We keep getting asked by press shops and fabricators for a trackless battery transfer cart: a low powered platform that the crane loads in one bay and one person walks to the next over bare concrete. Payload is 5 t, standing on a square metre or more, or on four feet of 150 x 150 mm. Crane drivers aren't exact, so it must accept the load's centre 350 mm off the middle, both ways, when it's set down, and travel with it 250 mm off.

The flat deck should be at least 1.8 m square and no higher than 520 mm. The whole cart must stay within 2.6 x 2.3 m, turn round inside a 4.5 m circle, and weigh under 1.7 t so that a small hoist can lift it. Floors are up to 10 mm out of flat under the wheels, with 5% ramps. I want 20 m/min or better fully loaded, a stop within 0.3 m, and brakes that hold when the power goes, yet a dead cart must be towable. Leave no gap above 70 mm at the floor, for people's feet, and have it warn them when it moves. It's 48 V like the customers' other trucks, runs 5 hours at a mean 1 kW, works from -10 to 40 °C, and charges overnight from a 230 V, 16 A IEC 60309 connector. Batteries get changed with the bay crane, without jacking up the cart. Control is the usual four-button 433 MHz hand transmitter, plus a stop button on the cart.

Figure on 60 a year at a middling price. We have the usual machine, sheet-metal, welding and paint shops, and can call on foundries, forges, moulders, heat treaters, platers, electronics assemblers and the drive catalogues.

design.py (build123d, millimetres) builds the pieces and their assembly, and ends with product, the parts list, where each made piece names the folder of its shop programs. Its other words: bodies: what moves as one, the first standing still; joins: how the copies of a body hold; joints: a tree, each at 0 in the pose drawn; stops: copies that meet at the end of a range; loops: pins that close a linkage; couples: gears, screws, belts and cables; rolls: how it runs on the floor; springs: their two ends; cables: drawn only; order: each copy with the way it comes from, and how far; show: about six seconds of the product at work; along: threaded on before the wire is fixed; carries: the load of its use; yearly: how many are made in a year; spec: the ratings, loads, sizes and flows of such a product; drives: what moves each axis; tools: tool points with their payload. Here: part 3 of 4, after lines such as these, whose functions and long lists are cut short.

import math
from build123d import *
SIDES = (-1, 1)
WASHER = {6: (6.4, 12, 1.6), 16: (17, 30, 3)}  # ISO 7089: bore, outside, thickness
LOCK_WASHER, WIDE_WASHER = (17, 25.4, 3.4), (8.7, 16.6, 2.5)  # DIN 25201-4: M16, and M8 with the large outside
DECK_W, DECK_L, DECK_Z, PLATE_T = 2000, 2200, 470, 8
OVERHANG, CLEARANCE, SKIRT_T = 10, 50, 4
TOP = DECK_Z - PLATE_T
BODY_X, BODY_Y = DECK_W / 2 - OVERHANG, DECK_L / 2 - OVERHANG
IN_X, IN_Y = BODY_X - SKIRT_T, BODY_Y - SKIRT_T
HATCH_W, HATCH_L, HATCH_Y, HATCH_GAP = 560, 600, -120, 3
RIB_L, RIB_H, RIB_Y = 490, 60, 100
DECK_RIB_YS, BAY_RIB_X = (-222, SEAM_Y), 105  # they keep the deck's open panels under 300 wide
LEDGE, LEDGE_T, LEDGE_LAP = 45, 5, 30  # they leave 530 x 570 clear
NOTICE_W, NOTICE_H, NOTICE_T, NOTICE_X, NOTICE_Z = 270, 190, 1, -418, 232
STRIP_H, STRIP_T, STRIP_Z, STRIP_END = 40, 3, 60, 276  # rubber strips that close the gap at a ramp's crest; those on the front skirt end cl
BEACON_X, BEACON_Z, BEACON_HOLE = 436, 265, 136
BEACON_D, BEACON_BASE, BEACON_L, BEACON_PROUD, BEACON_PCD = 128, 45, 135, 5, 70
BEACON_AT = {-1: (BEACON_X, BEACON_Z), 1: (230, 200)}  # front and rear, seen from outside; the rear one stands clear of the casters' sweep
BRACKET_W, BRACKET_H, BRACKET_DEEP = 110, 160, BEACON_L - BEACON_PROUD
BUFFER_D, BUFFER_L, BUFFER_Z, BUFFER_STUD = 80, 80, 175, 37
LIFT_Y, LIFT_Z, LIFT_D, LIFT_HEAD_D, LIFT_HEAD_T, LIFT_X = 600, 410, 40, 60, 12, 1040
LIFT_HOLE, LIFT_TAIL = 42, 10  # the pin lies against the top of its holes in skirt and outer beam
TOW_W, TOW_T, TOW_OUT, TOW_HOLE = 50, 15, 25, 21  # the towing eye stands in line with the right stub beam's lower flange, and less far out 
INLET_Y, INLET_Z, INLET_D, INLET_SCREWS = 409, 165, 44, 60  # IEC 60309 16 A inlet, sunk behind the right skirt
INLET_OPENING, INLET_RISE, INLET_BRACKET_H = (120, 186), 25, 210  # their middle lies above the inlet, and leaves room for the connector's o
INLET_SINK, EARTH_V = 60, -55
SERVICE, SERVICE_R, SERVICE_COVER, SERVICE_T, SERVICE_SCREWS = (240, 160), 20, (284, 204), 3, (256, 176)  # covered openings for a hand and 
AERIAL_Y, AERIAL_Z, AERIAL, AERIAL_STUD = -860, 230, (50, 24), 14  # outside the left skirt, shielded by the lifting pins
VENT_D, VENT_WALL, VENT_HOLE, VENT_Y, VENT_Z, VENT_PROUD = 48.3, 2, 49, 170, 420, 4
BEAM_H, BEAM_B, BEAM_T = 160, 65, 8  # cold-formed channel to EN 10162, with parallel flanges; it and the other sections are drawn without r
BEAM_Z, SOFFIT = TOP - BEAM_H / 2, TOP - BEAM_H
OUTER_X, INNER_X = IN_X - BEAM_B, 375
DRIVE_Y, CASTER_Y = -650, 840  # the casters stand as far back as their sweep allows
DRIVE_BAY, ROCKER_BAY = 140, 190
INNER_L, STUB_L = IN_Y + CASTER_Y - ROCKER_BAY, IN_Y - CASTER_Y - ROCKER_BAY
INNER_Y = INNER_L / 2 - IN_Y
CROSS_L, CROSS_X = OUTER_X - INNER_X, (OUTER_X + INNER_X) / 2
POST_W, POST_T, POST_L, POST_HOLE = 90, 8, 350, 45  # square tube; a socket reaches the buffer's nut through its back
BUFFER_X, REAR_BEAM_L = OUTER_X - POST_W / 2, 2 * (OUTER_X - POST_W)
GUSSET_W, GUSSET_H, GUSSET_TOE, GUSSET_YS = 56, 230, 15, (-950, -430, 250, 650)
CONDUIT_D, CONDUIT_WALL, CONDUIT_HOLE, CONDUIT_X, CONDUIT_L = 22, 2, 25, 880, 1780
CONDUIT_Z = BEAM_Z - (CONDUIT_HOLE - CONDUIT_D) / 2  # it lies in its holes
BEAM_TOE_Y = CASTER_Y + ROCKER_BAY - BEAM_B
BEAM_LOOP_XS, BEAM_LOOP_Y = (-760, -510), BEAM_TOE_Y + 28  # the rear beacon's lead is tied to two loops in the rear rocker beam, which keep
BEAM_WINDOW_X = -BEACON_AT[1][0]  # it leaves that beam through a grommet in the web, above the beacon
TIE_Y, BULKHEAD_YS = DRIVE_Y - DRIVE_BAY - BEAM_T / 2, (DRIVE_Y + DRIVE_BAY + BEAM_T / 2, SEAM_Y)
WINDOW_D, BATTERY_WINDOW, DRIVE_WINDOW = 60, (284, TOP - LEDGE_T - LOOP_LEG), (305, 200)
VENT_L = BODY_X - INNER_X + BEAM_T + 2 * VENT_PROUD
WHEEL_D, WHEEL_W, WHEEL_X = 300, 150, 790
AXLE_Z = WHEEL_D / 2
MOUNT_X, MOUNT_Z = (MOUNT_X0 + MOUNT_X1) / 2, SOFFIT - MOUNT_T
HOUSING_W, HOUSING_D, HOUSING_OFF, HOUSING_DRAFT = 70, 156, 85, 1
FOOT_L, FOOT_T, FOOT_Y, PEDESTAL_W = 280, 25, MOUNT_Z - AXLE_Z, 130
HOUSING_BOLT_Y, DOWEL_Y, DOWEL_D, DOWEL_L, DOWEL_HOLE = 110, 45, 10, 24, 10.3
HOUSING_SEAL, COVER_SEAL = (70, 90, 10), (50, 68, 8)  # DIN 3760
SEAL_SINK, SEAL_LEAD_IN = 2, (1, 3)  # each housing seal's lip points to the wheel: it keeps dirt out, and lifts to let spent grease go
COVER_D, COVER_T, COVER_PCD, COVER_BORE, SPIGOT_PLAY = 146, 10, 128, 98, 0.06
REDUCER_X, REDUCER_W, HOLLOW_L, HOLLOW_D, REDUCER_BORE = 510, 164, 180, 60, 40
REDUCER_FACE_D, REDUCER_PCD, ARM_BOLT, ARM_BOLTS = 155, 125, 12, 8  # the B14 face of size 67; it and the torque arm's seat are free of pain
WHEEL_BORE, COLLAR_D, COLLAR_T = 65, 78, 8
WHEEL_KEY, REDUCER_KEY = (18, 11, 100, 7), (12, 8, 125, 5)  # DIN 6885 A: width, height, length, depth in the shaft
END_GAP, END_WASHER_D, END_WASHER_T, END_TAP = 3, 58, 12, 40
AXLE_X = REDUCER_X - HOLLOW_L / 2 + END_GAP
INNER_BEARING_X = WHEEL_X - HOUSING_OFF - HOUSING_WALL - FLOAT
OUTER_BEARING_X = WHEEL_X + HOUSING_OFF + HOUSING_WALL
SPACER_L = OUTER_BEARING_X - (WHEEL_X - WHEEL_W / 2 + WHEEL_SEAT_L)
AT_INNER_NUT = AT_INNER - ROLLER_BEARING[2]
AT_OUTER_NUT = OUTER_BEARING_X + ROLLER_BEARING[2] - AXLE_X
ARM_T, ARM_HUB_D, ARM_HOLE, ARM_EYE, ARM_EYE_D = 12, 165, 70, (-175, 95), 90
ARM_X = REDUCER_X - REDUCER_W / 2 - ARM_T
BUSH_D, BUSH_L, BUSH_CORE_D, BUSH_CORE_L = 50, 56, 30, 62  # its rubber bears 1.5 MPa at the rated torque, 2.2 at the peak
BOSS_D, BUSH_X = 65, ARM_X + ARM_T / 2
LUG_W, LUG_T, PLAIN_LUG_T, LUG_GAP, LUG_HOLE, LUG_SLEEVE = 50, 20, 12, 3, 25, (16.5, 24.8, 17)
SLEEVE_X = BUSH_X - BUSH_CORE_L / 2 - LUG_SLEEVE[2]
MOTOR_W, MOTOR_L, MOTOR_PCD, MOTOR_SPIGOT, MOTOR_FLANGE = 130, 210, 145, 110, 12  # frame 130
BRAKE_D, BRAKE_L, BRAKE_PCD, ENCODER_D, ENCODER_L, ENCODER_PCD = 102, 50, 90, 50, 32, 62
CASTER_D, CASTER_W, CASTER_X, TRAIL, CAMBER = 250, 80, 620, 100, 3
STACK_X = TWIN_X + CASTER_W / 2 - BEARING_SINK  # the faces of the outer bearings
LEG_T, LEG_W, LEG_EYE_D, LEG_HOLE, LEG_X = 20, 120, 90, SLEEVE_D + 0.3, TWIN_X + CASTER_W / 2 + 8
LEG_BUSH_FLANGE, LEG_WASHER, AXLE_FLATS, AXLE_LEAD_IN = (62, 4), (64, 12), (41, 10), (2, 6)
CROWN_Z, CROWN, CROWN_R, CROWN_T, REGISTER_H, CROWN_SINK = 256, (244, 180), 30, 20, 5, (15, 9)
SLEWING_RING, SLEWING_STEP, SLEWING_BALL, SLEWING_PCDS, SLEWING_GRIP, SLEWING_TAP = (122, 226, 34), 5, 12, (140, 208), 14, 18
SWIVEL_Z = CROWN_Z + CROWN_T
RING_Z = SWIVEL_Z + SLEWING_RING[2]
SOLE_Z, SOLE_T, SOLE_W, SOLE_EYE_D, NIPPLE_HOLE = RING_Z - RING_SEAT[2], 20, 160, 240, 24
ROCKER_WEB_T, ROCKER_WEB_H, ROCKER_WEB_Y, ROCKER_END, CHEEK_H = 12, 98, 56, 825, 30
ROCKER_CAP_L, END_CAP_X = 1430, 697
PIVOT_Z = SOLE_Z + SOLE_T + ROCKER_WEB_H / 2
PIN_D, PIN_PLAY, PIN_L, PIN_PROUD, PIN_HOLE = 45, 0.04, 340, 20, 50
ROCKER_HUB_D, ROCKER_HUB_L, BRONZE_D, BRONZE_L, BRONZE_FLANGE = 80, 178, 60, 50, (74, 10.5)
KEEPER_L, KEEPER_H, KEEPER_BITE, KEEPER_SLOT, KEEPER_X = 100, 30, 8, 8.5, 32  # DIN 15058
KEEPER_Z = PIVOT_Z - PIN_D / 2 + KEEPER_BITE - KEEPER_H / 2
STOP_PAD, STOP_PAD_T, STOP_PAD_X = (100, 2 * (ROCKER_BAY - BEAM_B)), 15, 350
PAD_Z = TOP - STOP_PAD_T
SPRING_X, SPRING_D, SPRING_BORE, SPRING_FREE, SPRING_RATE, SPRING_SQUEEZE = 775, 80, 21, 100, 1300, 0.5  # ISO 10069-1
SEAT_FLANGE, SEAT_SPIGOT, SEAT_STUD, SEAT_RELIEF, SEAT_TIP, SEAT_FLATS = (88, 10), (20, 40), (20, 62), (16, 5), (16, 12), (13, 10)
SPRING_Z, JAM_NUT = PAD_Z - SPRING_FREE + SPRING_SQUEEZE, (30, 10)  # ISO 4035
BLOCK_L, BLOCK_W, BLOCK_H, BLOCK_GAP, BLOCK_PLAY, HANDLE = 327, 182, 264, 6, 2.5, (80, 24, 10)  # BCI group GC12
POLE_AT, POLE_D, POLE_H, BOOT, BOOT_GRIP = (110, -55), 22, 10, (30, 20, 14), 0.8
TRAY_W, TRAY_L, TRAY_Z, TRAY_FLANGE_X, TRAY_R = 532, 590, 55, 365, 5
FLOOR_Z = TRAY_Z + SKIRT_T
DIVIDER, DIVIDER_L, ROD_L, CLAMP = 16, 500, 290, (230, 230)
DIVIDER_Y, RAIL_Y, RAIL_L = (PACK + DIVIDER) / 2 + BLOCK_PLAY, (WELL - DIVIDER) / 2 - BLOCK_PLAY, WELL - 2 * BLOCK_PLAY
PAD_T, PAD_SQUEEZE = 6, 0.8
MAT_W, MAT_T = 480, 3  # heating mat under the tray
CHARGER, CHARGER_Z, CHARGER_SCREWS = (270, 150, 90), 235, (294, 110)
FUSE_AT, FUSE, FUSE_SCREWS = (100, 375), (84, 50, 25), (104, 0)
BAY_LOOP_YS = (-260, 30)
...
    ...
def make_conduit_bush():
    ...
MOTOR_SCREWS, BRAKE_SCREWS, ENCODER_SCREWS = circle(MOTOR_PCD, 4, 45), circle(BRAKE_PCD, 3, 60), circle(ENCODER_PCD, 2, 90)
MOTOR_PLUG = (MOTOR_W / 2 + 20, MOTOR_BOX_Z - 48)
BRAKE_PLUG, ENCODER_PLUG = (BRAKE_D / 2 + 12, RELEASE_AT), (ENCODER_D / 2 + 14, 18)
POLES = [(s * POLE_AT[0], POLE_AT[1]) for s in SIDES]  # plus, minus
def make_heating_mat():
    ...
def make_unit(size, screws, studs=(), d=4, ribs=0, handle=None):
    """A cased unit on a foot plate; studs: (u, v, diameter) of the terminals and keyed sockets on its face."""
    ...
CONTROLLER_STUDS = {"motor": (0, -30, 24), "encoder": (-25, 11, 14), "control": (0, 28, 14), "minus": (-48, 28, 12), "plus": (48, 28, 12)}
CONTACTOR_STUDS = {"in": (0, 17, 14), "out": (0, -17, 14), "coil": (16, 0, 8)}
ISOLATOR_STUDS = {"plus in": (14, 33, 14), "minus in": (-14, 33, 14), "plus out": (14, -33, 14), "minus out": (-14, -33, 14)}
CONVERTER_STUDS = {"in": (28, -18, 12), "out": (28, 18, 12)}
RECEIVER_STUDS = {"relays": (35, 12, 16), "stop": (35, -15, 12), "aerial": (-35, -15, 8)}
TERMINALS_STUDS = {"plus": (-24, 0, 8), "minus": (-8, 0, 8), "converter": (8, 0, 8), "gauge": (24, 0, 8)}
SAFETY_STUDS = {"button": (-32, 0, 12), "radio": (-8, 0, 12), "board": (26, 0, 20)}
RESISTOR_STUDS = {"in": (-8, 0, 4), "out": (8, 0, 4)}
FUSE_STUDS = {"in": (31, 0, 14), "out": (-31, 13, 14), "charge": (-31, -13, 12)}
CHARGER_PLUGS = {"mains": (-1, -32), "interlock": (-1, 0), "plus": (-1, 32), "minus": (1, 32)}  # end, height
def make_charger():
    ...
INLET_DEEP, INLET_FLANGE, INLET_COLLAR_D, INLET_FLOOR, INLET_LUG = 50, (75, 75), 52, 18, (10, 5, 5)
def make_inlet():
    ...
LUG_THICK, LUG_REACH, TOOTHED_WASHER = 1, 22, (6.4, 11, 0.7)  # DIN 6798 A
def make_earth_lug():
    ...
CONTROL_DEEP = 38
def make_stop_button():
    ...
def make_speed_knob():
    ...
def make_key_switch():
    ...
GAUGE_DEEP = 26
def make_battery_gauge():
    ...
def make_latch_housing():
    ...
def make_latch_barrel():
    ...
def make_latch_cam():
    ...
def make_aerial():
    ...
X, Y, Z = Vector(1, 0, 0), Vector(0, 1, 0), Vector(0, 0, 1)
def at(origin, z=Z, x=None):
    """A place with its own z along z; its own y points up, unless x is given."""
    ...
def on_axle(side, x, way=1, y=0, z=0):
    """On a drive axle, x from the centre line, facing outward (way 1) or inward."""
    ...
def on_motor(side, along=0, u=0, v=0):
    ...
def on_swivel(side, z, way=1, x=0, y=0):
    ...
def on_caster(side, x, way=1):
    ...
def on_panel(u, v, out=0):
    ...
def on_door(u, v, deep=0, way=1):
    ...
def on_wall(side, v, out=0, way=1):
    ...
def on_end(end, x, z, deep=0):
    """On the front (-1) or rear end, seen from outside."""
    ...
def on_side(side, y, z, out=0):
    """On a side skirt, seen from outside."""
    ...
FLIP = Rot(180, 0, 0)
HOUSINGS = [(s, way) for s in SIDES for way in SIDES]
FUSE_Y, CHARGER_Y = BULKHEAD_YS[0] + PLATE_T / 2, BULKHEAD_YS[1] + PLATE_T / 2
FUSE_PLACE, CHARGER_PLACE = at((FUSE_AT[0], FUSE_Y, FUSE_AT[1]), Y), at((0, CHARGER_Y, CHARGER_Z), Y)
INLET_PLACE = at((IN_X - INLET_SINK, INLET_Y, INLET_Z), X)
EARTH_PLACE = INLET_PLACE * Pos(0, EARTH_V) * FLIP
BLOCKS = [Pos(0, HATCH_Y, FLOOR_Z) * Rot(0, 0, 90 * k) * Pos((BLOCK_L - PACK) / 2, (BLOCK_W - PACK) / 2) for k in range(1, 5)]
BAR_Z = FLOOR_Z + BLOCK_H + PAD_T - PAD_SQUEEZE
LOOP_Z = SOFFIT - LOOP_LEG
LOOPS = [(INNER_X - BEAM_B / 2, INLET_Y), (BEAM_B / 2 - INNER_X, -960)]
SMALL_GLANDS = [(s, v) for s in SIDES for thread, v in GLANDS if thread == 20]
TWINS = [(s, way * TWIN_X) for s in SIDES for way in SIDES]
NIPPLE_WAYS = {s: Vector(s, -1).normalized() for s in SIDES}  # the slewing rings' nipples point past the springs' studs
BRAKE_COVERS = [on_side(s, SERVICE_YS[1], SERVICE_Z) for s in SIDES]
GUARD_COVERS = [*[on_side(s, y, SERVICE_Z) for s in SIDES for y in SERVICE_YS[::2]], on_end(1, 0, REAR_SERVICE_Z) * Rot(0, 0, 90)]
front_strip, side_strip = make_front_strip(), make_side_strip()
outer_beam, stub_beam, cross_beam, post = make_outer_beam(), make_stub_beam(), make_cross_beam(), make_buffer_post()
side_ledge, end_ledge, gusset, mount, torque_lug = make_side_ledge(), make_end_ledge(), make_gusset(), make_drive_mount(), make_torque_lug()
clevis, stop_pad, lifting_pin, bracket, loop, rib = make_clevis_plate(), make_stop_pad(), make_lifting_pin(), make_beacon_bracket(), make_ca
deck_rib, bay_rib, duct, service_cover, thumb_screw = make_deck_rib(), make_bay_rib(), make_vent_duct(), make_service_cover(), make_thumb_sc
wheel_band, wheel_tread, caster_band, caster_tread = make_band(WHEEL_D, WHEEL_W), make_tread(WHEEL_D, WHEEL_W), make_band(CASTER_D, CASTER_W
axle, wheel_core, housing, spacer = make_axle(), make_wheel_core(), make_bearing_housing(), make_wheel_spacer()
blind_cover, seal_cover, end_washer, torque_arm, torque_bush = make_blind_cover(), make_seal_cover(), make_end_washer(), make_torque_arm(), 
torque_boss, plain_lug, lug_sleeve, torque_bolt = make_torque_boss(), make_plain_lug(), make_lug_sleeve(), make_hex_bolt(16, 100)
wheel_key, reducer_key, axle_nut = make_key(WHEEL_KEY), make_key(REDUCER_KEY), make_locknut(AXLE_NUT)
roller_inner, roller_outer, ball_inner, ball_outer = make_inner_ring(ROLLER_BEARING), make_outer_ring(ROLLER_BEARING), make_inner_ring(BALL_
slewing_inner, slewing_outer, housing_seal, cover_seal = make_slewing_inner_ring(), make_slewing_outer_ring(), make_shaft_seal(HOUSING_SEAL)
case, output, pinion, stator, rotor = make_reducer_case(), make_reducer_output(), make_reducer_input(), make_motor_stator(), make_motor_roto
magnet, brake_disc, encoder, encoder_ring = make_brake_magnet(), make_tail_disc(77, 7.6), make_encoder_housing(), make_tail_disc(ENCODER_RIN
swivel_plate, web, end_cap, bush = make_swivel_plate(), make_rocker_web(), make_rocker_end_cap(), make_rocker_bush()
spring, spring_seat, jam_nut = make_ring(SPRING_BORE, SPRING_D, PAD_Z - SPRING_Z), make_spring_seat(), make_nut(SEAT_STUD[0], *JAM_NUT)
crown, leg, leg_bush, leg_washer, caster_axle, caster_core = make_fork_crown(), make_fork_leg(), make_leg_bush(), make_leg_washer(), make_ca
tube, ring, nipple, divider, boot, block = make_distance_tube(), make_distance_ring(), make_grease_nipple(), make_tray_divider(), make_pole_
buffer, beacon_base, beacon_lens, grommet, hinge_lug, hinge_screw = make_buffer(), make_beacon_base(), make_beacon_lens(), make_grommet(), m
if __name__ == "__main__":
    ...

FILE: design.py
    controller, conduit_bush, lock_washer = make_unit(CONTROLLER, CONTROLLER_SCREWS, CONTROLLER_STUDS.values(), ribs=10), make_conduit_bush(), make_ring(*LOCK_WASHER)
    bolt_16, arm_bolt, bolt_8, washer_16, washer_8 = make_hex_bolt(16, 45), make_hex_bolt(ARM_BOLT, 30), make_hex_bolt(8, 16), make_ring(*WASHER[16]), make_ring(*WIDE_WASHER)
    screw_8, long_6, screw_6, brake_screw = make_cap_screw(8, 25), make_cap_screw(6, 16), make_cap_screw(6, 10), make_cap_screw(5, 60)
    screw_4, screw_3, dowel, rod = make_pan_screw(4, 8), make_pan_screw(3, 8), make_ring(0, DOWEL_D, DOWEL_L, 1), make_rod(8, ROD_L)
    nut_16, nut_8, nut_5, nut_3 = make_nut(16, insert=True), make_nut(8, insert=True), make_nut(5, insert=True), make_nut(3)
    panel_nut, gland_20, gland_25, nut_20, nut_25 = make_nut(CONTROL_D, 27, 4), make_gland(20), make_gland(25), make_nut(20, 24, 4), make_nut(25, 30, 4)
    rail, clinch_nut, panel_stand, board_stand = make_tray_rail(), make_clinch_nut(), make_ring(6, PANEL_STAND_D, PANEL_STAND), make_ring(3, BOARD_STAND_D, BOARD_STAND)

    assembly = Compound(children=[
        Pos(0, 0, TOP) * make_front_deck(),  # Front deck-1
        Pos(0, 0, TOP) * make_rear_deck(),  # Rear deck-1
        Pos(0, HATCH_Y, TOP) * make_hatch(),  # Hatch-1
        *[at((0, HATCH_Y + s * RIB_Y + PLATE_T / 2, TOP), -Y) * rib for s in SIDES],  # Hatch rib
        *[at((s * (HATCH_W / 2 + LEDGE_LAP), HATCH_Y, TOP), -Z, Y * -s) * side_ledge for s in SIDES],  # Side ledge
        *[at((0, HATCH_Y + s * (HATCH_L / 2 + LEDGE_LAP), TOP), -Z, X * s) * end_ledge for s in SIDES],  # End ledge
        on_end(-1, 0, 0, SKIRT_T) * make_front_skirt(),  # Front skirt-1
        on_end(1, 0, 0, SKIRT_T) * make_rear_skirt(),  # Rear skirt-1
        at((-IN_X, 0, 0), -X) * make_left_skirt(),  # Left skirt-1
        at((IN_X, 0, 0), X) * make_right_skirt(),  # Right skirt-1
        on_end(-1, NOTICE_X, NOTICE_Z) * make_notice_plate(),  # Notice plate-1
        *[on_end(-1, s * (BODY_X + STRIP_END) / 2, STRIP_Z) * front_strip for s in SIDES],  # Front strip
        *[on_side(s, (DRIVE_Y - IN_Y) / 2, STRIP_Z) * side_strip for s in SIDES],  # Side strip
        *[at((s * OUTER_X, 0, BEAM_Z), X * s) * outer_beam for s in SIDES],  # Outer beam
        at((-INNER_X, INNER_Y, BEAM_Z), X) * make_left_inner_beam(),  # Left inner beam-1
        at((INNER_X, INNER_Y, BEAM_Z), -X) * make_right_inner_beam(),  # Right inner beam-1
        *[at((s * INNER_X, IN_Y - STUB_L / 2, BEAM_Z), X * -s) * stub_beam for s in SIDES],  # Stub beam
        *[at((s * CROSS_X, y, BEAM_Z), Y * way, X * s) * cross_beam for s in SIDES for y, way in ((DRIVE_Y - DRIVE_BAY, -1), (DRIVE_Y + DRIVE_BAY, 1), (0, 1))],  # Cross beam
        *[at((s * CROSS_X, y + PLATE_T / 2, TOP - RIB_H / 2), -Y) * deck_rib for s in SIDES for y in DECK_RIB_YS],  # Deck rib
        *[at((s * BAY_RIB_X - PLATE_T / 2, BAY_RIB_Y + BAY_RIB_L / 2, TOP - RIB_H / 2), X) * bay_rib for s in SIDES],  # Bay rib
        at((0, CASTER_Y - ROCKER_BAY, BEAM_Z), Y) * make_rocker_beam(),  # Rocker beam-1
        at((0, CASTER_Y + ROCKER_BAY, BEAM_Z), -Y) * make_rear_rocker_beam(),  # Rear rocker beam-1
        *[at((0, CASTER_Y + s * (ROCKER_BAY - BEAM_B), PIVOT_Z), Y * -s) * clevis for s in SIDES],  # Clevis plate
        *[Pos(s * x, CASTER_Y, PAD_Z) * stop_pad for x in (STOP_PAD_X, SPRING_X) for s in SIDES],  # Stop pad
        at((0, CABINET_Y + PLATE_T, 0), -Y) * make_cabinet_bulkhead(),  # Cabinet bulkhead-1
        at((0, TIE_Y + PLATE_T / 2, 0), -Y) * make_tie_plate(),  # Tie plate-1
        at((0, FUSE_Y, 0), -Y) * make_front_bulkhead(),  # Front bulkhead-1
        at((0, CHARGER_Y, 0), -Y) * make_rear_bulkhead(),  # Rear bulkhead-1
        *[at((s * BUFFER_X, e * IN_Y, POST_Z), Y * -e, Z) * post for e in SIDES for s in SIDES],  # Buffer post
        *[at((s * IN_X, y - s * PLATE_T / 2, SOFFIT), Y * s) * gusset for s in SIDES for y in GUSSET_YS],  # Gusset
        *[at((s * (INNER_X - BEAM_B / 2) + e * PLATE_T / 2, e * IN_Y, SOFFIT), X * -e) * gusset for e in SIDES for s in SIDES],  # Gusset
        *[at((s * MOUNT_X, DRIVE_Y, MOUNT_Z), Z, X * s) * mount for s in SIDES],  # Drive mount
        *[on_axle(s, BUSH_X + BUSH_CORE_L / 2, 1, *ARM_EYE) * torque_lug for s in SIDES],  # Torque lug
        *[on_axle(s, BUSH_X - BUSH_CORE_L / 2 - LUG_GAP, -1, *ARM_EYE) * plain_lug for s in SIDES],  # Plain lug
        *[at((s * (OUTER_X - LIFT_TAIL), e * LIFT_Y, LIFT_Z), X * s) * lifting_pin for s in SIDES for e in SIDES],  # Lifting pin
        Pos(INNER_X - BEAM_B / 2, BODY_Y, SOFFIT + (BEAM_T - TOW_T) / 2) * make_towing_eye(),  # Towing eye-1
        *[on_end(e, *BEACON_AT[e], BRACKET_DEEP + SKIRT_T) * bracket for e in SIDES],  # Beacon bracket
        at((-CONDUIT_X, -CONDUIT_L / 2, CONDUIT_Z), Y) * make_conduit(),  # Conduit-1
        *[at((-CONDUIT_X, e * CONDUIT_L / 2, CONDUIT_Z), Y * e) * conduit_bush for e in SIDES],  # Conduit bush
        *[at((x, y, SOFFIT), Z, Y) * loop for x, y in LOOPS],  # Cable loop
        *[Pos(s * BATTERY_WINDOW[0], y, TOP - LEDGE_T) * loop for s in SIDES for y in BAY_LOOP_YS],  # Cable loop
        *[at((x, BEAM_LOOP_Y, TOP - BEAM_T), Z, Y) * loop for x in BEAM_LOOP_XS],  # Cable loop
        *[on_side(s, e * VENT_Y, VENT_Z - (VENT_HOLE - VENT_D) / 2, VENT_PROUD - VENT_L) * duct for s in SIDES for e in SIDES],  # Vent duct
        *[place * service_cover for place in BRAKE_COVERS + GUARD_COVERS],  # Service cover
        *[place * Pos(*p, SERVICE_T) * thumb_screw for place in BRAKE_COVERS for p in corners(SERVICE_SCREWS)],  # Thumb screw
        *[place * Pos(*p, SERVICE_T) * screw_6 for place in GUARD_COVERS for p in corners(SERVICE_SCREWS)],  # Service screw
        on_side(-1, AERIAL_Y, AERIAL_Z) * make_aerial(),  # Aerial-1
        on_side(-1, AERIAL_Y, AERIAL_Z, -SKIRT_T) * FLIP * nut_20,  # Aerial nut-1
        # Drives
        *[on_axle(s, AXLE_X) * axle for s in SIDES],  # Axle

        *[on_axle(s, AXLE_X) * at((WHEEL_BORE / 2 - WHEEL_KEY[3], 0, WHEEL_KEY_AT), X, Z) * wheel_key for s in SIDES],  # Wheel key
        *[on_axle(s, AXLE_X) * at((REDUCER_BORE / 2 - REDUCER_KEY[3], 0, REDUCER_KEY_AT), X, Z) * reducer_key for s in SIDES],  # Reducer key
        *[on_axle(s, WHEEL_X) * wheel_core for s in SIDES],  # Wheel core
        *[on_axle(s, WHEEL_X) * wheel_band for s in SIDES],  # Wheel band
        *[on_axle(s, WHEEL_X) * wheel_tread for s in SIDES],  # Wheel tread
        *[on_axle(s, OUTER_BEARING_X - SPACER_L) * spacer for s in SIDES],  # Wheel spacer
        *[on_axle(s, WHEEL_X + w * HOUSING_OFF, w) * housing for s, w in HOUSINGS],  # Bearing housing
        *[on_axle(s, WHEEL_X + w * (HOUSING_OFF + SEAL_SINK + HOUSING_SEAL[2]), -w) * housing_seal for s, w in HOUSINGS],  # Housing seal
        *[on_axle(s, WHEEL_X + w * HOUSING_OFF, w) * at((HOUSING_D / 2, 0, GREASE_Z), X) * nipple for s, w in HOUSINGS],  # Housing nipple
        *[on_axle(s, INNER_BEARING_X if w < 0 else OUTER_BEARING_X, w) * roller_inner for s, w in HOUSINGS],  # Axle bearing inner ring
        *[on_axle(s, INNER_BEARING_X if w < 0 else OUTER_BEARING_X, w) * roller_outer for s, w in HOUSINGS],  # Axle bearing outer ring
        *[on_axle(s, AXLE_X + (AT_INNER_NUT if w < 0 else AT_OUTER_NUT), w) * axle_nut for s, w in HOUSINGS],  # Axle locknut
        *[on_axle(s, WHEEL_X + HOUSING_OFF + HOUSING_W) * blind_cover for s in SIDES],  # Blind cover
        *[on_axle(s, WHEEL_X - HOUSING_OFF - HOUSING_W, -1) * seal_cover for s in SIDES],  # Seal cover
        *[on_axle(s, WHEEL_X - HOUSING_OFF - HOUSING_W - COVER_T + 1) * cover_seal for s in SIDES],  # Cover seal
        *[on_axle(s, WHEEL_X + w * (HOUSING_OFF + HOUSING_W + COVER_T), w, *p) * screw_8 for s, w in HOUSINGS for p in COVER_SCREWS],  # Cover screw
        *[Pos(s * x, DRIVE_Y + e * DOWEL_Y, MOUNT_Z - DOWEL_DEEP) * dowel for s in SIDES for x in HOUSING_XS for e in SIDES],  # Dowel
        *[at((s * x, DRIVE_Y + e * HOUSING_BOLT_Y, MOUNT_Z - FOOT_T + SPOT_DEEP), -Z) * lock_washer for s in SIDES for x in HOUSING_XS for e in SIDES],  # Housing washer
        *[at((s * x, DRIVE_Y + e * HOUSING_BOLT_Y, MOUNT_Z - FOOT_T + SPOT_DEEP - LOCK_WASHER[2]), -Z) * bolt_16 for s in SIDES for x in HOUSING_XS for e in SIDES],  # Housing bolt
        *[Pos(s * REDUCER_X, DRIVE_Y, AXLE_Z) * case for s in SIDES],  # Reducer case
        *[on_axle(s, REDUCER_X) * output for s in SIDES],  # Reducer output
        *[on_motor(s) * pinion for s in SIDES],  # Reducer input
        *[on_motor(s) * stator for s in SIDES],  # Motor stator
        *[on_motor(s) * rotor for s in SIDES],  # Motor rotor
        *[on_motor(s, MOTOR_FLANGE, *p) * screw_8 for s in SIDES for p in MOTOR_SCREWS],  # Motor screw
        *[on_motor(s, MOTOR_L) * magnet for s in SIDES],  # Brake magnet
        *[on_motor(s, MOTOR_L + 6.2) * brake_disc for s in SIDES],  # Brake disc
        *[on_motor(s, MOTOR_L + BRAKE_L, *p) * brake_screw for s in SIDES for p in BRAKE_SCREWS],  # Brake screw
        *[on_motor(s, MOTOR_L + BRAKE_L) * encoder for s in SIDES],  # Encoder
        *[on_motor(s, MOTOR_L + BRAKE_L + 5) * encoder_ring for s in SIDES],  # Encoder ring
        *[on_motor(s, MOTOR_L + BRAKE_L + EAR_T, *p) * screw_3 for s in SIDES for p in ENCODER_SCREWS],  # Encoder screw
        *[at((s * BUSH_X - ARM_T / 2, DRIVE_Y, AXLE_Z), X) * torque_arm for s in SIDES],  # Torque arm
        *[on_axle(s, ARM_X, -1, *p) * arm_bolt for s in SIDES for p in ARM_SCREWS],  # Arm bolt
        *[on_axle(s, BUSH_X - BUSH_L / 2, 1, *ARM_EYE) * torque_boss for s in SIDES],  # Torque boss
        *[on_axle(s, BUSH_X, 1, *ARM_EYE) * torque_bush for s in SIDES],  # Torque bush
        *[on_axle(s, SLEEVE_X, 1, *ARM_EYE) * lug_sleeve for s in SIDES],  # Lug sleeve
        *[on_axle(s, SLEEVE_X, -1, *ARM_EYE) * lock_washer for s in SIDES],  # Torque washer
        *[on_axle(s, SLEEVE_X - LOCK_WASHER[2], -1, *ARM_EYE) * torque_bolt for s in SIDES],  # Torque bolt
        *[on_axle(s, AXLE_X - END_GAP, -1) * end_washer for s in SIDES],  # End washer
        *[on_axle(s, AXLE_X - END_GAP - END_WASHER_T, -1) * lock_washer for s in SIDES],  # Lock washer
        *[on_axle(s, AXLE_X - END_GAP - END_WASHER_T - LOCK_WASHER[2], -1) * bolt_16 for s in SIDES],  # End bolt
        # Rocker and casters
        Pos(0, CASTER_Y, SOLE_Z) * make_rocker_sole(),  # Rocker sole-1
        *[at((s * CASTER_X, CASTER_Y, SOLE_Z), Z, X * s) * swivel_plate for s in SIDES],  # Swivel plate
        *[at((0, CASTER_Y + s * ROCKER_WEB_Y, PIVOT_Z), Y * s) * web for s in SIDES],  # Rocker web
        Pos(0, CASTER_Y, PIVOT_Z + ROCKER_WEB_H / 2) * make_rocker_cap(),  # Rocker cap-1
        *[at((s * END_CAP_X, CASTER_Y, PIVOT_Z), X * s) * end_cap for s in SIDES],  # Rocker end cap
        at((0, CASTER_Y, PIVOT_Z), Y) * make_rocker_hub(),  # Rocker hub-1
        *[at((0, CASTER_Y + s * ROCKER_HUB_L / 2, PIVOT_Z), Y * s) * bush for s in SIDES],  # Rocker bush
        at((0, CASTER_Y + ROCKER_BAY + PIN_PROUD, PIVOT_Z), -Y) * make_rocker_pin(),  # Rocker pin-1
        at((0, CASTER_Y + ROCKER_BAY, KEEPER_Z), Y) * make_keeper_plate(),  # Keeper plate-1
        *[at((s * KEEPER_X, CASTER_Y + ROCKER_BAY + PLATE_T, KEEPER_Z), Y) * bolt_8 for s in SIDES],  # Keeper bolt
        *[Pos(s * SPRING_X, CASTER_Y, SPRING_Z) * spring for s in SIDES],  # Rocker spring
        *[Pos(s * SPRING_X, CASTER_Y, SPRING_Z) * spring_seat for s in SIDES],  # Spring seat
        *[at((s * SPRING_X, CASTER_Y, SOLE_Z), -Z, Y) * jam_nut for s in SIDES],  # Jam nut
        *[at((s * CASTER_X, CASTER_Y, SWIVEL_Z), Z, NIPPLE_WAYS[s]) * slewing_outer for s in SIDES],  # Slewing ring outer
        *[on_swivel(s, SWIVEL_Z) * slewing_inner for s in SIDES],  # Slewing ring inner
        *[on_swivel(s, RING_Z - SLEWING_GRIP, -1, *p) * screw_8 for s in SIDES for p in SWIVEL_SCREWS],  # Swivel screw
        *[on_swivel(s, CROWN_Z + CROWN_SINK[1], -1, *p) * screw_8 for s in SIDES for p in CROWN_SCREWS],  # Crown screw
        *[at((s * CASTER_X, CASTER_Y, (SWIVEL_Z + RING_Z) / 2), NIPPLE_WAYS[s]) * Pos(0, 0, SLEWING_RING[1] / 2) * nipple for s in SIDES],  # Grease nipple
        at((0, CASTER_Y, PIVOT_Z - ROCKER_HUB_D / 2), -Z) * nipple,  # Grease nipple-3
        *[on_swivel(s, CROWN_Z) * crown for s in SIDES],  # Fork crown
        *[on_caster(s, w * (LEG_X + LEG_T / 2) - LEG_T / 2) * leg for s, w in HOUSINGS],  # Fork leg
        *[on_caster(s, x) * caster_core for s, x in TWINS],  # Caster core
        *[on_caster(s, x) * caster_band for s, x in TWINS],  # Caster band
        *[on_caster(s, x) * caster_tread for s, x in TWINS],  # Caster tread
        *[on_caster(s, x + w * SLEEVE_L / 2, w) * ball_inner for s, x in TWINS for w in SIDES],  # Caster bearing inner ring
        *[on_caster(s, x + w * SLEEVE_L / 2, w) * ball_outer for s, x in TWINS for w in SIDES],  # Caster bearing outer ring
        *[on_caster(s, x - SLEEVE_L / 2) * tube for s, x in TWINS],  # Distance tube
        *[on_caster(s, -RING_L / 2) * ring for s in SIDES],  # Distance ring
        *[on_caster(s, STACK_X) * leg_bush for s in SIDES],  # Leg bush
        *[on_caster(s, -STACK_X) * caster_axle for s in SIDES],  # Caster axle
        *[on_caster(s, LEG_X + LEG_T) * leg_washer for s in SIDES],  # Leg washer
        *[on_caster(s, LEG_X + LEG_T + LEG_WASHER[1]) * lock_washer for s in SIDES],  # Lock washer
        *[on_caster(s, LEG_X + LEG_T + LEG_WASHER[1] + LOCK_WASHER[2]) * bolt_16 for s in SIDES],  # End bolt
        # Battery and charger
        Pos(0, HATCH_Y, TRAY_Z) * make_battery_tray(),  # Battery tray-1
        Pos(0, HATCH_Y, TRAY_Z - MAT_T) * make_heating_mat(),  # Heating mat-1
        *[Pos(0, HATCH_Y + s * DIVIDER_Y, FLOOR_Z) * divider for s in SIDES],  # Tray divider
        *[Pos(x, HATCH_Y + y, FLOOR_Z) * rail for x, y in RODS],  # Tray rail
        *[at((x, HATCH_Y + y, SOFFIT - SKIRT_T), -Z) * washer_8 for x, y in TRAY_HOLES],  # Tray washer
        *[at((x, HATCH_Y + y, SOFFIT - SKIRT_T - WIDE_WASHER[2]), -Z) * bolt_8 for x, y in TRAY_HOLES],  # Tray bolt
        *[place * block for place in BLOCKS],  # Battery block
        *[place * Pos(*p, BLOCK_H) * boot for place in BLOCKS for p in POLES],  # Pole boot
        Pos(0, HATCH_Y, BAR_Z - PAD_T) * make_clamp_pad(),  # Clamp pad-1
        Pos(0, HATCH_Y, BAR_Z) * make_clamp_plate(),  # Clamp plate-1
        *[Pos(x, HATCH_Y + y, FLOOR_Z + 2 + ROD_L) * rod for x, y in RODS],  # Clamp rod
        *[Pos(x, HATCH_Y + y, BAR_Z + PLATE_T) * nut_8 for x, y in RODS],  # Clamp nut
        FUSE_PLACE * make_unit(FUSE, FUSE_SCREWS, FUSE_STUDS.values(), d=6, handle=(40, 44, 6)),  # Main fuse-1
        *[FUSE_PLACE * Pos(*p, EAR_T) * screw_6 for p in corners(FUSE_SCREWS)],  # Fuse screw
        CHARGER_PLACE * make_charger(),  # Charger-1
        *[CHARGER_PLACE * Pos(*p, EAR_T) * screw_6 for p in corners(CHARGER_SCREWS)],  # Charger screw
        INLET_PLACE * Pos(0, INLET_RISE) * make_inlet_bracket(),  # Inlet bracket-1
        INLET_PLACE * Pos(0, 0, SKIRT_T) * make_inlet(),  # Charging inlet-1
        *[INLET_PLACE * Pos(*p, SKIRT_T + EAR_T) * screw_4 for p in INLET_SQUARE],  # Inlet screw
        INLET_PLACE * Pos(0, EARTH_V, SKIRT_T) * clinch_nut,  # Earth nut-1
        EARTH_PLACE * make_ring(*TOOTHED_WASHER),  # Earth washer-1
        EARTH_PLACE * Pos(0, 0, TOOTHED_WASHER[2]) * make_earth_lug(),  # Earth lug-1
        EARTH_PLACE * Pos(0, 0, TOOTHED_WASHER[2] + LUG_THICK) * screw_6,  # Earth screw-1
        *[at((x, FUSE_Y, z), -Y) * grommet for x, z in BATTERY_WINDOWS + DRIVE_WINDOWS],  # Grommet
        *[at((x, CHARGER_Y, z), -Y) * grommet for x, z in BATTERY_WINDOWS],  # Grommet
        at((BEAM_WINDOW_X, CASTER_Y + ROCKER_BAY, BEAM_Z), -Y) * grommet,  # Grommet-7
        # Cabinet
        on_panel(0, 0, -PANEL_T - PANEL_STAND) * make_cabinet(),  # Cabinet-1
        *[on_panel(*p, SHEET_T - PANEL_T - PANEL_STAND) * clinch_nut for p in corners(CABINET_SCREWS)],  # Clinch nut
        *[at((x, CABINET_Y + PLATE_T, z), Y) * long_6 for x, z in CABINET_HOLES],  # Cabinet screw
        *[on_panel(*p, -PANEL_T - PANEL_STAND) * panel_stand for p in corners(PANEL_SCREWS)],  # Backplate standoff
        on_panel(0, 0, -PANEL_T) * make_backplate(),  # Backplate-1
        *[on_panel(*p) * screw_6 for p in corners(PANEL_SCREWS)],  # Backplate screw
        *[on_panel(*p) * controller for p in CONTROLLER_AT],  # Motor controller
        on_panel(*CONTACTOR_AT) * make_unit(CONTACTOR, CONTACTOR_SCREWS, CONTACTOR_STUDS.values()),  # Main contactor-1
        on_panel(*ISOLATOR_AT) * make_unit(ISOLATOR, ISOLATOR_SCREWS, ISOLATOR_STUDS.values(), handle=(44, 12, 14)),  # Isolator switch-1
        on_panel(*CONVERTER_AT) * make_unit(CONVERTER, CONVERTER_SCREWS, CONVERTER_STUDS.values(), ribs=8),  # Converter-1
        on_panel(*RECEIVER_AT) * make_unit(RECEIVER, RECEIVER_SCREWS, RECEIVER_STUDS.values()),  # Radio receiver-1
        on_panel(*TERMINALS_AT) * make_unit(TERMINALS, TERMINALS_SCREWS, TERMINALS_STUDS.values(), ribs=4),  # Fused terminals-1
        on_panel(*SAFETY_AT) * make_unit(SAFETY, SAFETY_SCREWS, SAFETY_STUDS.values()),  # Safety relay-1
        on_panel(*RESISTOR_AT) * make_unit(RESISTOR, RESISTOR_SCREWS, RESISTOR_STUDS.values()),  # Precharge resistor-1
        *[on_panel(*p, EAR_T) * screw_4 for p in PANEL_TAPS],  # Unit screw
        *[on_panel(*p, -PANEL_T) * board_stand for p in BOARD_STANDS],  # Board standoff
        on_panel(*BOARD_AT, BOARD_STAND - PANEL_T) * make_interlock_board(),  # Interlock board-1
        *[on_panel(*p, BOARD_STAND - PANEL_T + BOARD_T) * screw_3 for p in BOARD_STANDS],  # Board screw
        *[on_wall(s, GLANDS[0][1]) * gland_25 for s in SIDES],  # Large gland
        *[on_wall(s, GLANDS[0][1], -SHEET_T, -1) * nut_25 for s in SIDES],  # Large gland nut
        *[on_wall(s, v) * gland_20 for s, v in SMALL_GLANDS],  # Gland
        *[on_wall(s, v, -SHEET_T, -1) * nut_20 for s, v in SMALL_GLANDS],  # Gland nut
        *[at((HINGE_X, HINGE_Y, DOOR_Z + s * CABINET_H / 2), Z * s) * hinge_lug for s in SIDES],  # Hinge lug
        *[at((x, HINGE_Y, DOOR_Z + s * (CABINET_H / 2 + PLATE_T)), Z * s) * hinge_screw for x, s in DOOR_PIVOTS],  # Hinge screw
        at((STAY_X, HINGE_Y, ROOF_Z + PLATE_T - STAY_T), Z, STAY_SHUT) * make_door_stay(),  # Door stay-1
        Pos(STAY_PIN_X, STAY_PIN_Y, ROOF_Z) * make_ring(*WASHER[6]),  # Stay washer-1
        Pos(STAY_PIN_X, STAY_PIN_Y, ROOF_Z + WASHER[6][2]) * make_stay_pin(),  # Stay pin-1
        at((STAY_PIN_X, STAY_PIN_Y, ROOF_Z - SHEET_T), -Z) * make_nut(6, insert=True),  # Stay nut-1
        on_door(CABINET_W / 2 - SHEET_T - CATCH_W / 2, LATCH_AT[1], LATCH_DEEP) * make_latch_catch(),  # Latch catch-1
        on_door(0, 0, 0, -1) * make_door(),  # Door-1
        on_door(0, 0, SHEET_T, -1) * make_door_gasket(),  # Door gasket-1
        on_door(0, STRIP_Z - DOOR_Z) * make_door_strip(),  # Door strip-1
        on_door(*STOP_AT) * make_stop_button(),  # Emergency stop button-1
        on_door(*KNOB_AT) * make_speed_knob(),  # Speed knob-1
        on_door(*KEY_AT) * make_key_switch(),  # Key switch-1
        on_door(*LATCH_AT) * make_latch_housing(),  # Latch housing-1
        on_door(*LATCH_AT) * make_latch_barrel(),  # Latch barrel-1
        on_door(*LATCH_AT, LATCH_DEEP + CAM_T) * make_latch_cam(),  # Latch cam-1
        on_door(*LATCH_AT, LATCH_DEEP + CAM_T, -1) * make_hex_bolt(5, 10),  # Cam screw-1
        *[on_door(*p, SHEET_T, -1) * panel_nut for p in CONTROLS],  # Panel nut
        on_door(*GAUGE_AT) * make_battery_gauge(),  # Battery gauge-1
        *[on_door(*p, SHEET_T, -1) * nut_3 for p in corners((GAUGE_STUDS, 0), GAUGE_AT)],  # Gauge nut
        # Fittings on both ends
        *[on_end(e, s * BUFFER_X, BUFFER_Z) * buffer for e in SIDES for s in SIDES],  # Buffer
        *[on_end(e, s * BUFFER_X, BUFFER_Z, SKIRT_T + POST_T) * FLIP * washer_16 for e in SIDES for s in SIDES],  # Buffer washer
        *[on_end(e, s * BUFFER_X, BUFFER_Z, SKIRT_T + POST_T + WASHER[16][2]) * FLIP * nut_16 for e in SIDES for s in SIDES],  # Buffer nut
        *[on_end(e, *BEACON_AT[e], BRACKET_DEEP) * beacon_base for e in SIDES],  # Beacon base
        *[on_end(e, *BEACON_AT[e], BRACKET_DEEP - BEACON_BASE) * beacon_lens for e in SIDES],  # Beacon lens
        *[on_end(e, *BEACON_AT[e], BRACKET_DEEP + SKIRT_T) * Pos(*p) * FLIP * nut_5 for e in SIDES for p in BEACON_STUDS],  # Beacon nut
    ])


# ---------------------------------------------------------------- cables

def lead(d, *route, finish="black rubber", on_door=0):
    """A cable along straight runs, with bends of 3.2 diameters at the corners; its first on_door points are tied to the door."""
    route = [Vector(p) for p in route]
    ways = [(b - a).normalized() for a, b in zip(route, route[1:])]
    points = [(route[0], ways[0])]
    for corner, before, after in zip(route[1:], ways, ways[1:]):
        back = 3.2 * d * math.tan(math.radians(before.get_angle(after)) / 2)
        points += [(corner - before * max(back, 2 * d), before), (corner + after * max(back, 2 * d), after)]
    points.append((route[-1], ways[-1]))
    points = [p for k, p in enumerate(points) if k in (0, len(points) - 1) or min((p[0] - q[0]).length for q in (points[k - 1], points[-1])) > 3]
    return {"d": d, "finish": finish, "through": [["door" if k < on_door else "frame", [round(c, 2) for c in p], [round(c, 4) for c in way]] for k, (p, way) in enumerate(points)]}


def spot(place):
    return place.position


def terminal(place, size, stud):
    return spot(on_panel(place[0] + stud[0], place[1] + stud[1], size[2] + STUD_H))


def header(name):
    return spot(on_panel(BOARD_AT[0] + HEADERS[name][0], BOARD_AT[1] + HEADERS[name][1], BOARD_STAND - PANEL_T + BOARD_T + PLUG_H))


def before(point, out=GLAND_OUT):
    return Vector(point.X, PANEL_Y - out, point.Z)


def hop(d, a, b, out, finish="grey rubber"):
    return lead(d, a, before(a, out), before(b, out), b, finish=finish)


def outlet(point, side, gland, x):
    """From a terminal in the cabinet out through a gland, as far as x."""
    level = DOOR_Z + GLANDS[gland][1]
    turn = [] if abs(point.Z - level) < 0.1 else [(side * (CABINET_W / 2 - 42), GLAND_Y, level)]
    return [point, before(point), *turn, (side * x, GLAND_Y, level)]


def to_drive(side, gland, x, z):
    """Back from the cabinet, and through the grommet beside the battery."""
    return [(side * x, DRIVE_Y - 200, DOOR_Z + GLANDS[gland][1]), (side * x, DRIVE_Y + 30, z), (side * x, FUSE_Y + 45, z)]


def pole(block, which, up=0):
    return spot(BLOCKS[block] * Pos(*POLES[which], BLOCK_H + POLE_H + up))


def fuse(name, out=0):
    return spot(FUSE_PLACE * Pos(*FUSE_STUDS[name][:2], FUSE[2] + STUD_H + out))


def charger(name, out=0):
    end, v = CHARGER_PLUGS[name]
    return spot(CHARGER_PLACE * Pos(end * (CHARGER[0] / 2 + STUD_H + out), v, CHARGER[2] / 2))


def door_lead(place, deep, to, lane):
    """From a device on the door to the hinge side, down in a slack loop, and up to its socket."""
    back, x = spot(on_door(*place, deep)), lane - CABINET_W / 2
    low = DOOR_Z - CABINET_H / 2 + 15
    return lead(4, back, before(back, 116), (x, PANEL_Y - 116, back.Z), (x, PANEL_Y - 130, low), (x + 100, PANEL_Y - 130, low), (x + 100, PANEL_Y - 120, to.Z), before(to, 120), to,
                finish="grey rubber", on_door=4)


GLAND_Y, RED = PANEL_Y - GLAND_OUT, "red rubber"
WINDOW_X, WINDOW_Z = BATTERY_WINDOW
isolator = {name: terminal(ISOLATOR_AT, ISOLATOR, stud) for name, stud in ISOLATOR_STUDS.items()}
contactor = {name: terminal(CONTACTOR_AT, CONTACTOR, stud) for name, stud in CONTACTOR_STUDS.items()}
converter = {name: terminal(CONVERTER_AT, CONVERTER, stud) for name, stud in CONVERTER_STUDS.items()}
receiver = {name: terminal(RECEIVER_AT, RECEIVER, stud) for name, stud in RECEIVER_STUDS.items()}
terminals = {name: terminal(TERMINALS_AT, TERMINALS, stud) for name, stud in TERMINALS_STUDS.items()}
safety = {name: terminal(SAFETY_AT, SAFETY, stud) for name, stud in SAFETY_STUDS.items()}
resistor = {name: terminal(RESISTOR_AT, RESISTOR, stud) for name, stud in RESISTOR_STUDS.items()}
controllers = {s: {name: terminal(place, CONTROLLER, stud) for name, stud in CONTROLLER_STUDS.items()} for s, place in zip(SIDES, CONTROLLER_AT)}
HAND, PLUS, MINUS = {-1: "left", 1: "right"}, 0, 1
BAY_FRONT = FUSE_Y + 85  # leads cross the battery bay here, under the deck

def battery_main(side):
    return [(side * WINDOW_X, FUSE_Y - 90, WINDOW_Z), (side * 292, TIE_Y + 50, SOFFIT - 22), (side * 292, TIE_Y - 50, SOFFIT - 22),
            *outlet(isolator["plus in" if side > 0 else "minus in"], side, 5, 292)[::-1]]


def drive_leads(s):
    motor, brake = spot(on_motor(s, MOTOR_PLUG[1], MOTOR_PLUG[0])), spot(on_motor(s, MOTOR_L + BRAKE_PLUG[1], BRAKE_PLUG[0]))
    hall = spot(on_motor(s, MOTOR_L + BRAKE_L + ENCODER_PLUG[1], ENCODER_PLUG[0]))
    return [lead(14, *outlet(controllers[s]["motor"], s, 0, 312), *to_drive(s, 0, 312, 192), motor - Y * 45, motor, finish="orange rubber"),
            lead(7, *outlet(controllers[s]["encoder"], s, 1, 291), *to_drive(s, 1, 291, 198), (s * 291, hall.Y, hall.Z), hall),
            lead(7, *outlet(header(HAND[s] + " brake"), s, 2, 302), *to_drive(s, 2, 302, 214), (s * 302, brake.Y, brake.Z), brake),
            hop(8, contactor["out"], controllers[s]["plus"], 112, RED), hop(8, isolator["minus out"], controllers[s]["minus"], 104, "black rubber"),
            hop(5, header(HAND[s] + " controller"), controllers[s]["control"], 84)]


inlet_back, earth_lug = spot(INLET_PLACE * Pos(0, 0, SKIRT_T - INLET_DEEP)), spot(EARTH_PLACE * Pos(LUG_REACH, 0, TOOTHED_WASHER[2] + 2.5))
front_beacon, rear_beacon = [spot(on_end(e, *BEACON_AT[e], BRACKET_DEEP)) for e in SIDES]
OVER_BRACKET_Z = (SOFFIT + rear_beacon.Z + BRACKET_H / 2) / 2  # between the rear rocker beam and the rear beacon's bracket

aerial = spot(on_side(-1, AERIAL_Y, AERIAL_Z, -AERIAL_STUD))
mat_edge = Vector(200, HATCH_Y + TRAY_L / 2, TRAY_Z - MAT_T / 2)

# Rails
#   48 V, 110 A peak: four blocks in series > main fuse 125 A > isolator > main contactor > both controllers, in 25 and 16 mm2
#   48 V, 0.5 A: the precharge resistor across the contactor fills the controllers' capacitors before it closes
#   48 V, 4 A: isolator > fused terminals > converter and battery gauge
#   24 V, 6 A: converter > interlock board > receiver, safety relay, two beacons 0.4 A each
#   24 V, 2.5 A: safety relay > one output for the contactor's coil, 0.4 A; a second for both brakes, 1 A each, the controllers' enable and all commands
#   230 V, 6 A: inlet > charger, with its own fuse; the earth pin goes to the charger's case and, by a wire of its own, to the frame
#   230 V, 1.3 A: inlet > heating mat, with its own thermostat and fuse
#   58 V, 20 A: charger > charge fuse 32 A beside the main fuse, and battery minus
# Each motor (36 A, 55 A peak) has its controller and a 3 x 6 mm2 cable; its encoder has a six-core lead to the same controller.
# The board gives each controller a direction and a speed of its own: straight, a curve with the inner wheel at a third, or a spin with both at a third.
# Each controller works its brake through a switch on the board: it lifts it once it holds the wheel, ramps down at 0.4 m/s2, and sets it at standstill.
# All commands pass through both controllers' ready contacts, so that one that trips or is unplugged stops the other too.
# The four-button radio transmitter is held by the operator and is not drawn.
# Stop button and radio stop lie in series in both channels of the safety relay; key, charger interlock and the switches of both hand releases cut its supply.
# Each brake has a five-core lead, for its coil and that switch. While a release is locked for towing the cart can't be reset, and the beacons sound, also with the key off.
# Any one drops the contactor, the enable and both brakes: 0.9 m/s2 with 5 t. The key or the transmitter resets it, if the contactor's mirror contact shows it open.
# The coils of brakes and contactor discharge through suppressor diodes at 25 V, so the brakes grip within 0.06 s.
# The left brake's lead ends in a 5-way JST XH plug and the right one's in a 6-way, its last way empty, so that they can't be swapped
# The board's lower edge has JST XH headers and its upper edge JST PA; along each edge all differ in their number of ways, so that each plug fits only its own
# The charger's leads run in loops under the side ledges, clear of the hatch's opening.
CABLES = [
    *[lead(10, pole(k, MINUS), pole(k, MINUS, 46), pole(k + 1, PLUS, 46), pole(k + 1, PLUS)) for k in range(3)],
    lead(10, pole(0, PLUS), pole(0, PLUS, 56), fuse("in", 75), fuse("in"), finish=RED),
    lead(10, fuse("out"), fuse("out", 36), (WINDOW_X, fuse("out", 36).Y, WINDOW_Z), *battery_main(1), finish=RED),
    lead(10, pole(3, MINUS), pole(3, MINUS, 64), (-WINDOW_X / 2, BAY_FRONT - 12, WINDOW_Z + 7), (-WINDOW_X, BAY_FRONT - 12, WINDOW_Z), *battery_main(-1)),
    hop(3, resistor["in"], contactor["in"], 92, RED), hop(3, resistor["out"], contactor["out"], 96, RED),
    hop(10, isolator["plus out"], contactor["in"], 112, RED),
    *drive_leads(-1), *drive_leads(1),
    hop(3, isolator["plus out"], terminals["plus"], 88, RED), hop(3, isolator["minus out"], terminals["minus"], 84, "black rubber"),
    hop(6, terminals["converter"], converter["in"], 92), hop(6, converter["out"], header("supply"), 88),
    hop(7, receiver["relays"], header("receiver"), 80), hop(4, contactor["coil"], header("contactor"), 94),
    hop(5, receiver["stop"], safety["radio"], 96), hop(7, safety["board"], header("safety relay"), 100),
    lead(6, *outlet(receiver["aerial"], -1, 4, 272), (-272, LOOPS[1][1] + 6, LOOP_Z + 6), (-700, LOOPS[1][1] + 6, LOOP_Z + 6), aerial + X * 150, aerial),
    door_lead(STOP_AT, CONTROL_DEEP, safety["button"], 14), door_lead(KEY_AT, CONTROL_DEEP, header("key"), 20),
    door_lead(KNOB_AT, CONTROL_DEEP, header("knob"), 26), door_lead(GAUGE_AT, GAUGE_DEEP, terminals["gauge"], 32),
    lead(6, *outlet(header("front beacon"), 1, 3, 325), (325, front_beacon.Y + 60, BEACON_Z), front_beacon + Y * 60, front_beacon),
    lead(6, *outlet(header("rear beacon"), -1, 3, 282), (-282, LOOPS[1][1], LOOP_Z), (100 - CONDUIT_X, LOOPS[1][1], LOOP_Z), (-CONDUIT_X, LOOPS[1][1], CONDUIT_Z),
         (-CONDUIT_X, BEAM_TOE_Y - 20, CONDUIT_Z), (90 - CONDUIT_X, BEAM_LOOP_Y, CONDUIT_Z), (BEAM_WINDOW_X, BEAM_LOOP_Y, CONDUIT_Z),
         *[(BEAM_WINDOW_X, IN_Y - STUB_L / 2, z) for z in (CONDUIT_Z, OVER_BRACKET_Z)], (BEAM_WINDOW_X, rear_beacon.Y - 30, OVER_BRACKET_Z), rear_beacon - Y * 30, rear_beacon),
    lead(8, inlet_back, (520, INLET_Y, INLET_Z), (420, INLET_Y, LOOP_Z), (305, INLET_Y, LOOP_Z), charger("mains", 90), charger("mains")),
    lead(6, inlet_back + Vector(0, -8, 4), (520, INLET_Y - 8, INLET_Z + 4), (420, INLET_Y - 8, LOOP_Z + 4), (310, INLET_Y - 8, LOOP_Z + 4), (270, CHARGER_Y + 21, 115),
         mat_edge + Y * 50, mat_edge),
    lead(3.5, inlet_back, inlet_back - X * 25, inlet_back + Vector(-25, 65, EARTH_V), earth_lug + Y * 35, earth_lug, finish="green rubber"),
    lead(8, charger("minus"), charger("minus", 55), (-WINDOW_X, INLET_Y + 20, WINDOW_Z - 5), (-WINDOW_X, BAY_FRONT + 8, WINDOW_Z - 5), (-WINDOW_X / 2, BAY_FRONT + 8, WINDOW_Z - 5),
         pole(3, MINUS, 46), pole(3, MINUS)),
    lead(8, charger("plus"), charger("plus", 55), (WINDOW_X - 5, INLET_Y + 20, WINDOW_Z - 4), (WINDOW_X - 5, BAY_FRONT, WINDOW_Z - 4), fuse("charge", 50), fuse("charge"), finish=RED),
    lead(6, charger("interlock"), charger("interlock", 80), (WINDOW_X + 7, INLET_Y + 20, WINDOW_Z + 8), (WINDOW_X + 7, FUSE_Y - 70, WINDOW_Z + 8), (278, DRIVE_Y - 170, DOOR_Z + GLANDS[4][1]),
         *outlet(header("charger"), 1, 4, 278)[::-1]),
]


# ---------------------------------------------------------------- product

def n(name, *numbers):
    return [f"{name}-{k}" for k in numbers or (1,)]


def every(name, count):
    return n(name, *range(1, count + 1))


def own(side, name, each=1):
    """The copies that belong to the left (0) or the right (1) side."""
    return n(name, *range(side * each + 1, side * each + each + 1))


def made(material, finish, *names, **more):
    return {name: {"folder": name.lower().replace(" ", "_"), "material": material, "finish": finish, **more} for name in names}


def standard(size, *names):
    return {name: {"bought": size} for name in names}


def unit(what, material, finish, grams, *threads):
    return {"bought": what, "material": material, "finish": finish, "grams": grams, **({"threads": list(threads)} if threads else {})}


def thread(male, d, pitch, start, end):
    return {"male": male, "d": d, "pitch": pitch, "from": list(start), "to": list(end)}


def along_z(male, d, pitch, z0, z1, place=(0, 0)):
    return thread(male, d, pitch, (*place, z0), (*place, z1))


def put(copies, way=None, travel=0, **more):
    return {"put": copies, **({"from": list(way), "travel": travel} if way else {}), **more}


def group(name, *steps):
    return {"group": name, "steps": list(steps)}


def joined(how, first, *others):
    return [[first, other, how] for copies in others for other in copies]


def pairs(how, these, those):
    return [[a, b, how] for a, b in zip(these, those)]


YELLOW, GREY, ZINC, STEEL, BLACK = "#f2b200 paint", "#c3ccd0 paint", "zinc steel", "steel", "black plastic"
S235, S355, C45 = "mild steel S235", "structural steel S355", "steel C45"
REDUCER = "helical-bevel reducer, size 67, ratio 57.28, 820 N m, hollow shaft 40, oil-filled with double seals"
MOTOR = "brushless DC motor 48 V 1.5 kW 1500 rpm 9.5 N m, frame 130"
BRAKE = "spring-applied brake, size 08, 8 N m, 24 V 25 W, lockable hand release with change-over microswitch"
ENCODER = "Hall encoder 5 V, with a magnet ring for bonding on a 15 mm shaft"
ROLLER, BALL = "spherical roller bearing 22212 E", "sealed ball bearing 6208-2RS"
SLEWING = "four-point slewing ring bearing 122 x 226 x 34, sealed, 6.8 kN m"
WHEEL_TYRE = "press-on tyre 300/150-250, cast polyurethane 93 Shore A on a steel band, 4250 kg"
CASTER_TYRE = "press-on tyre 250/80-200, cast polyurethane 70 Shore D on a steel band, 3000 kg"
LATCH, BEACON = "quarter-turn cabinet lock with finger pull and cam", "sound and light beacon 24 V 10 W"
CONTROL_THREAD = along_z(True, CONTROL_D, 1.5, 0, -16)

# Bolts are class 8.8; screws and rods that have no locking washer or insert nut are set with medium thread lock.
PIECES = {
    **made(S235, YELLOW, "Front deck", "Rear deck", "Hatch", "Hatch rib", "Side ledge", "End ledge", "Front skirt", "Rear skirt", "Left skirt", "Right skirt", "Outer beam",
           "Left inner beam", "Right inner beam", "Stub beam", "Cross beam", "Rocker beam", "Rear rocker beam", "Cabinet bulkhead", "Front bulkhead", "Rear bulkhead",
           "Buffer post", "Tie plate", "Deck rib", "Bay rib", "Gusset", "Beacon bracket", "Inlet bracket", "Conduit", "Cable loop", "Vent duct", "Service cover"),
    **made(S355, YELLOW, "Clevis plate", "Drive mount", "Torque lug", "Plain lug", "Lifting pin", "Towing eye", "Rocker sole", "Rocker web", "Rocker cap", "Rocker hub", "Fork crown", "Fork leg",
           "Torque arm", "Torque boss", "Stop pad", "Rocker end cap"),
    **made(S355, YELLOW, "Swivel plate", threads=[along_z(False, SEAT_STUD[0], 2.5, 0, SOLE_T, SPRING_TAP)]),
    **made(C45, "blackened steel", "Spring seat", threads=[along_z(True, SEAT_STUD[0], 2.5, -SEAT_FLANGE[1] - SEAT_RELIEF[1], SEAT_TIP[1] - SEAT_FLANGE[1] - SEAT_STUD[1])]),
    **made(S235, "black paint", "Battery tray", "Tray divider", "Clamp plate"),
    **made(S235, "black paint", "Tray rail", threads=[along_z(False, 8, 1.25, 0, DIVIDER)]),
    **made(S235, ZINC, "End washer", "Leg washer", "Keeper plate", "Door stay"),
    **made(S235, GREY, "Hinge lug"),
    **made("steel DC01", GREY, "Cabinet", "Door", "Latch catch"),
    **made("galvanised steel DX51D", ZINC, "Backplate"),
    **made("aluminium 5052-H32", "#a9b87c paint", "Notice plate"),
    **made("alloy steel 42CrMo4", "blackened steel", "Axle", "Rocker pin"),
    **made(C45, "blackened steel", "Wheel spacer", "Caster axle", "Distance tube", "Distance ring", "Leg bush", "Lug sleeve"),
    **made(C45, "dark grey paint", "Blind cover", "Seal cover"),
    **made("cast steel", "dark grey paint", "Wheel core", "Caster core"),
    **made("ductile iron", "dark grey paint", "Bearing housing"),
    **made("phosphor bronze", "bronze", "Rocker bush"),
    **made("rubber EPDM", "black rubber", "Clamp pad", "Front strip", "Side strip", "Door strip"),
    **made("foam", "black rubber", "Door gasket"),
    **made("FR4", "green plastic", "Interlock board"),
    **standard("ISO4017 M16x45", "Housing bolt", "End bolt"), **standard("ISO4017 M16x100", "Torque bolt"),
    **standard(f"ISO4017 M{ARM_BOLT}x30", "Arm bolt"), **standard("ISO4017 M8x16", "Keeper bolt", "Tray bolt"), **standard("ISO4017 M5x10", "Cam screw"),
    **standard("ISO4762 M8x25", "Cover screw", "Motor screw", "Swivel screw", "Crown screw"), **standard("ISO4762 M6x16", "Cabinet screw"), **standard("ISO4762 M5x60", "Brake screw"),
    **standard("ISO4762 M6x10", "Fuse screw", "Charger screw", "Backplate screw", "Earth screw", "Service screw"),
    **standard("ISO7045 M4x8", "Inlet screw", "Unit screw"), **standard("ISO7045 M3x8", "Encoder screw", "Board screw"),
    **standard("ISO7089 M16", "Buffer washer"), **standard("ISO7089 M6", "Stay washer"), **standard("ISO7040 M6", "Stay nut"),
    **standard("ISO7040 M16", "Buffer nut"), **standard("ISO7040 M8", "Clamp nut"), **standard("ISO7040 M5", "Beacon nut"), **standard("ISO4032 M3", "Gauge nut"),
    **standard("ISO2338 10x24", "Dowel"), **standard(f"ROD M8x{ROD_L}", "Clamp rod"), **standard("ISO4035 M20", "Jam nut"),
    **standard("CLINCH M6", "Clinch nut", "Earth nut"), **standard("STANDOFF M6x12", "Backplate standoff"), **standard("STANDOFF M3x10", "Board standoff"),
    **{name: unit("wedge-locking washer pair DIN 25201-4, M16", C45, ZINC, 7) for name in ("Lock washer", "Housing washer", "Torque washer")},
    "Tray washer": unit("wedge-locking washer pair DIN 25201-4, M8, large outside", C45, ZINC, 2),
    "Wheel key": unit("parallel key DIN 6885 A 18x11x100", C45, STEEL, 150),
    "Reducer key": unit("parallel key DIN 6885 A 12x8x125", C45, STEEL, 92),
    "Axle bearing inner ring": unit(ROLLER, "bearing steel 100Cr6", STEEL, 380),
    "Axle bearing outer ring": unit(ROLLER, "bearing steel 100Cr6", STEEL, 770),
    "Caster bearing inner ring": unit(BALL, "bearing steel 100Cr6", STEEL, 120),
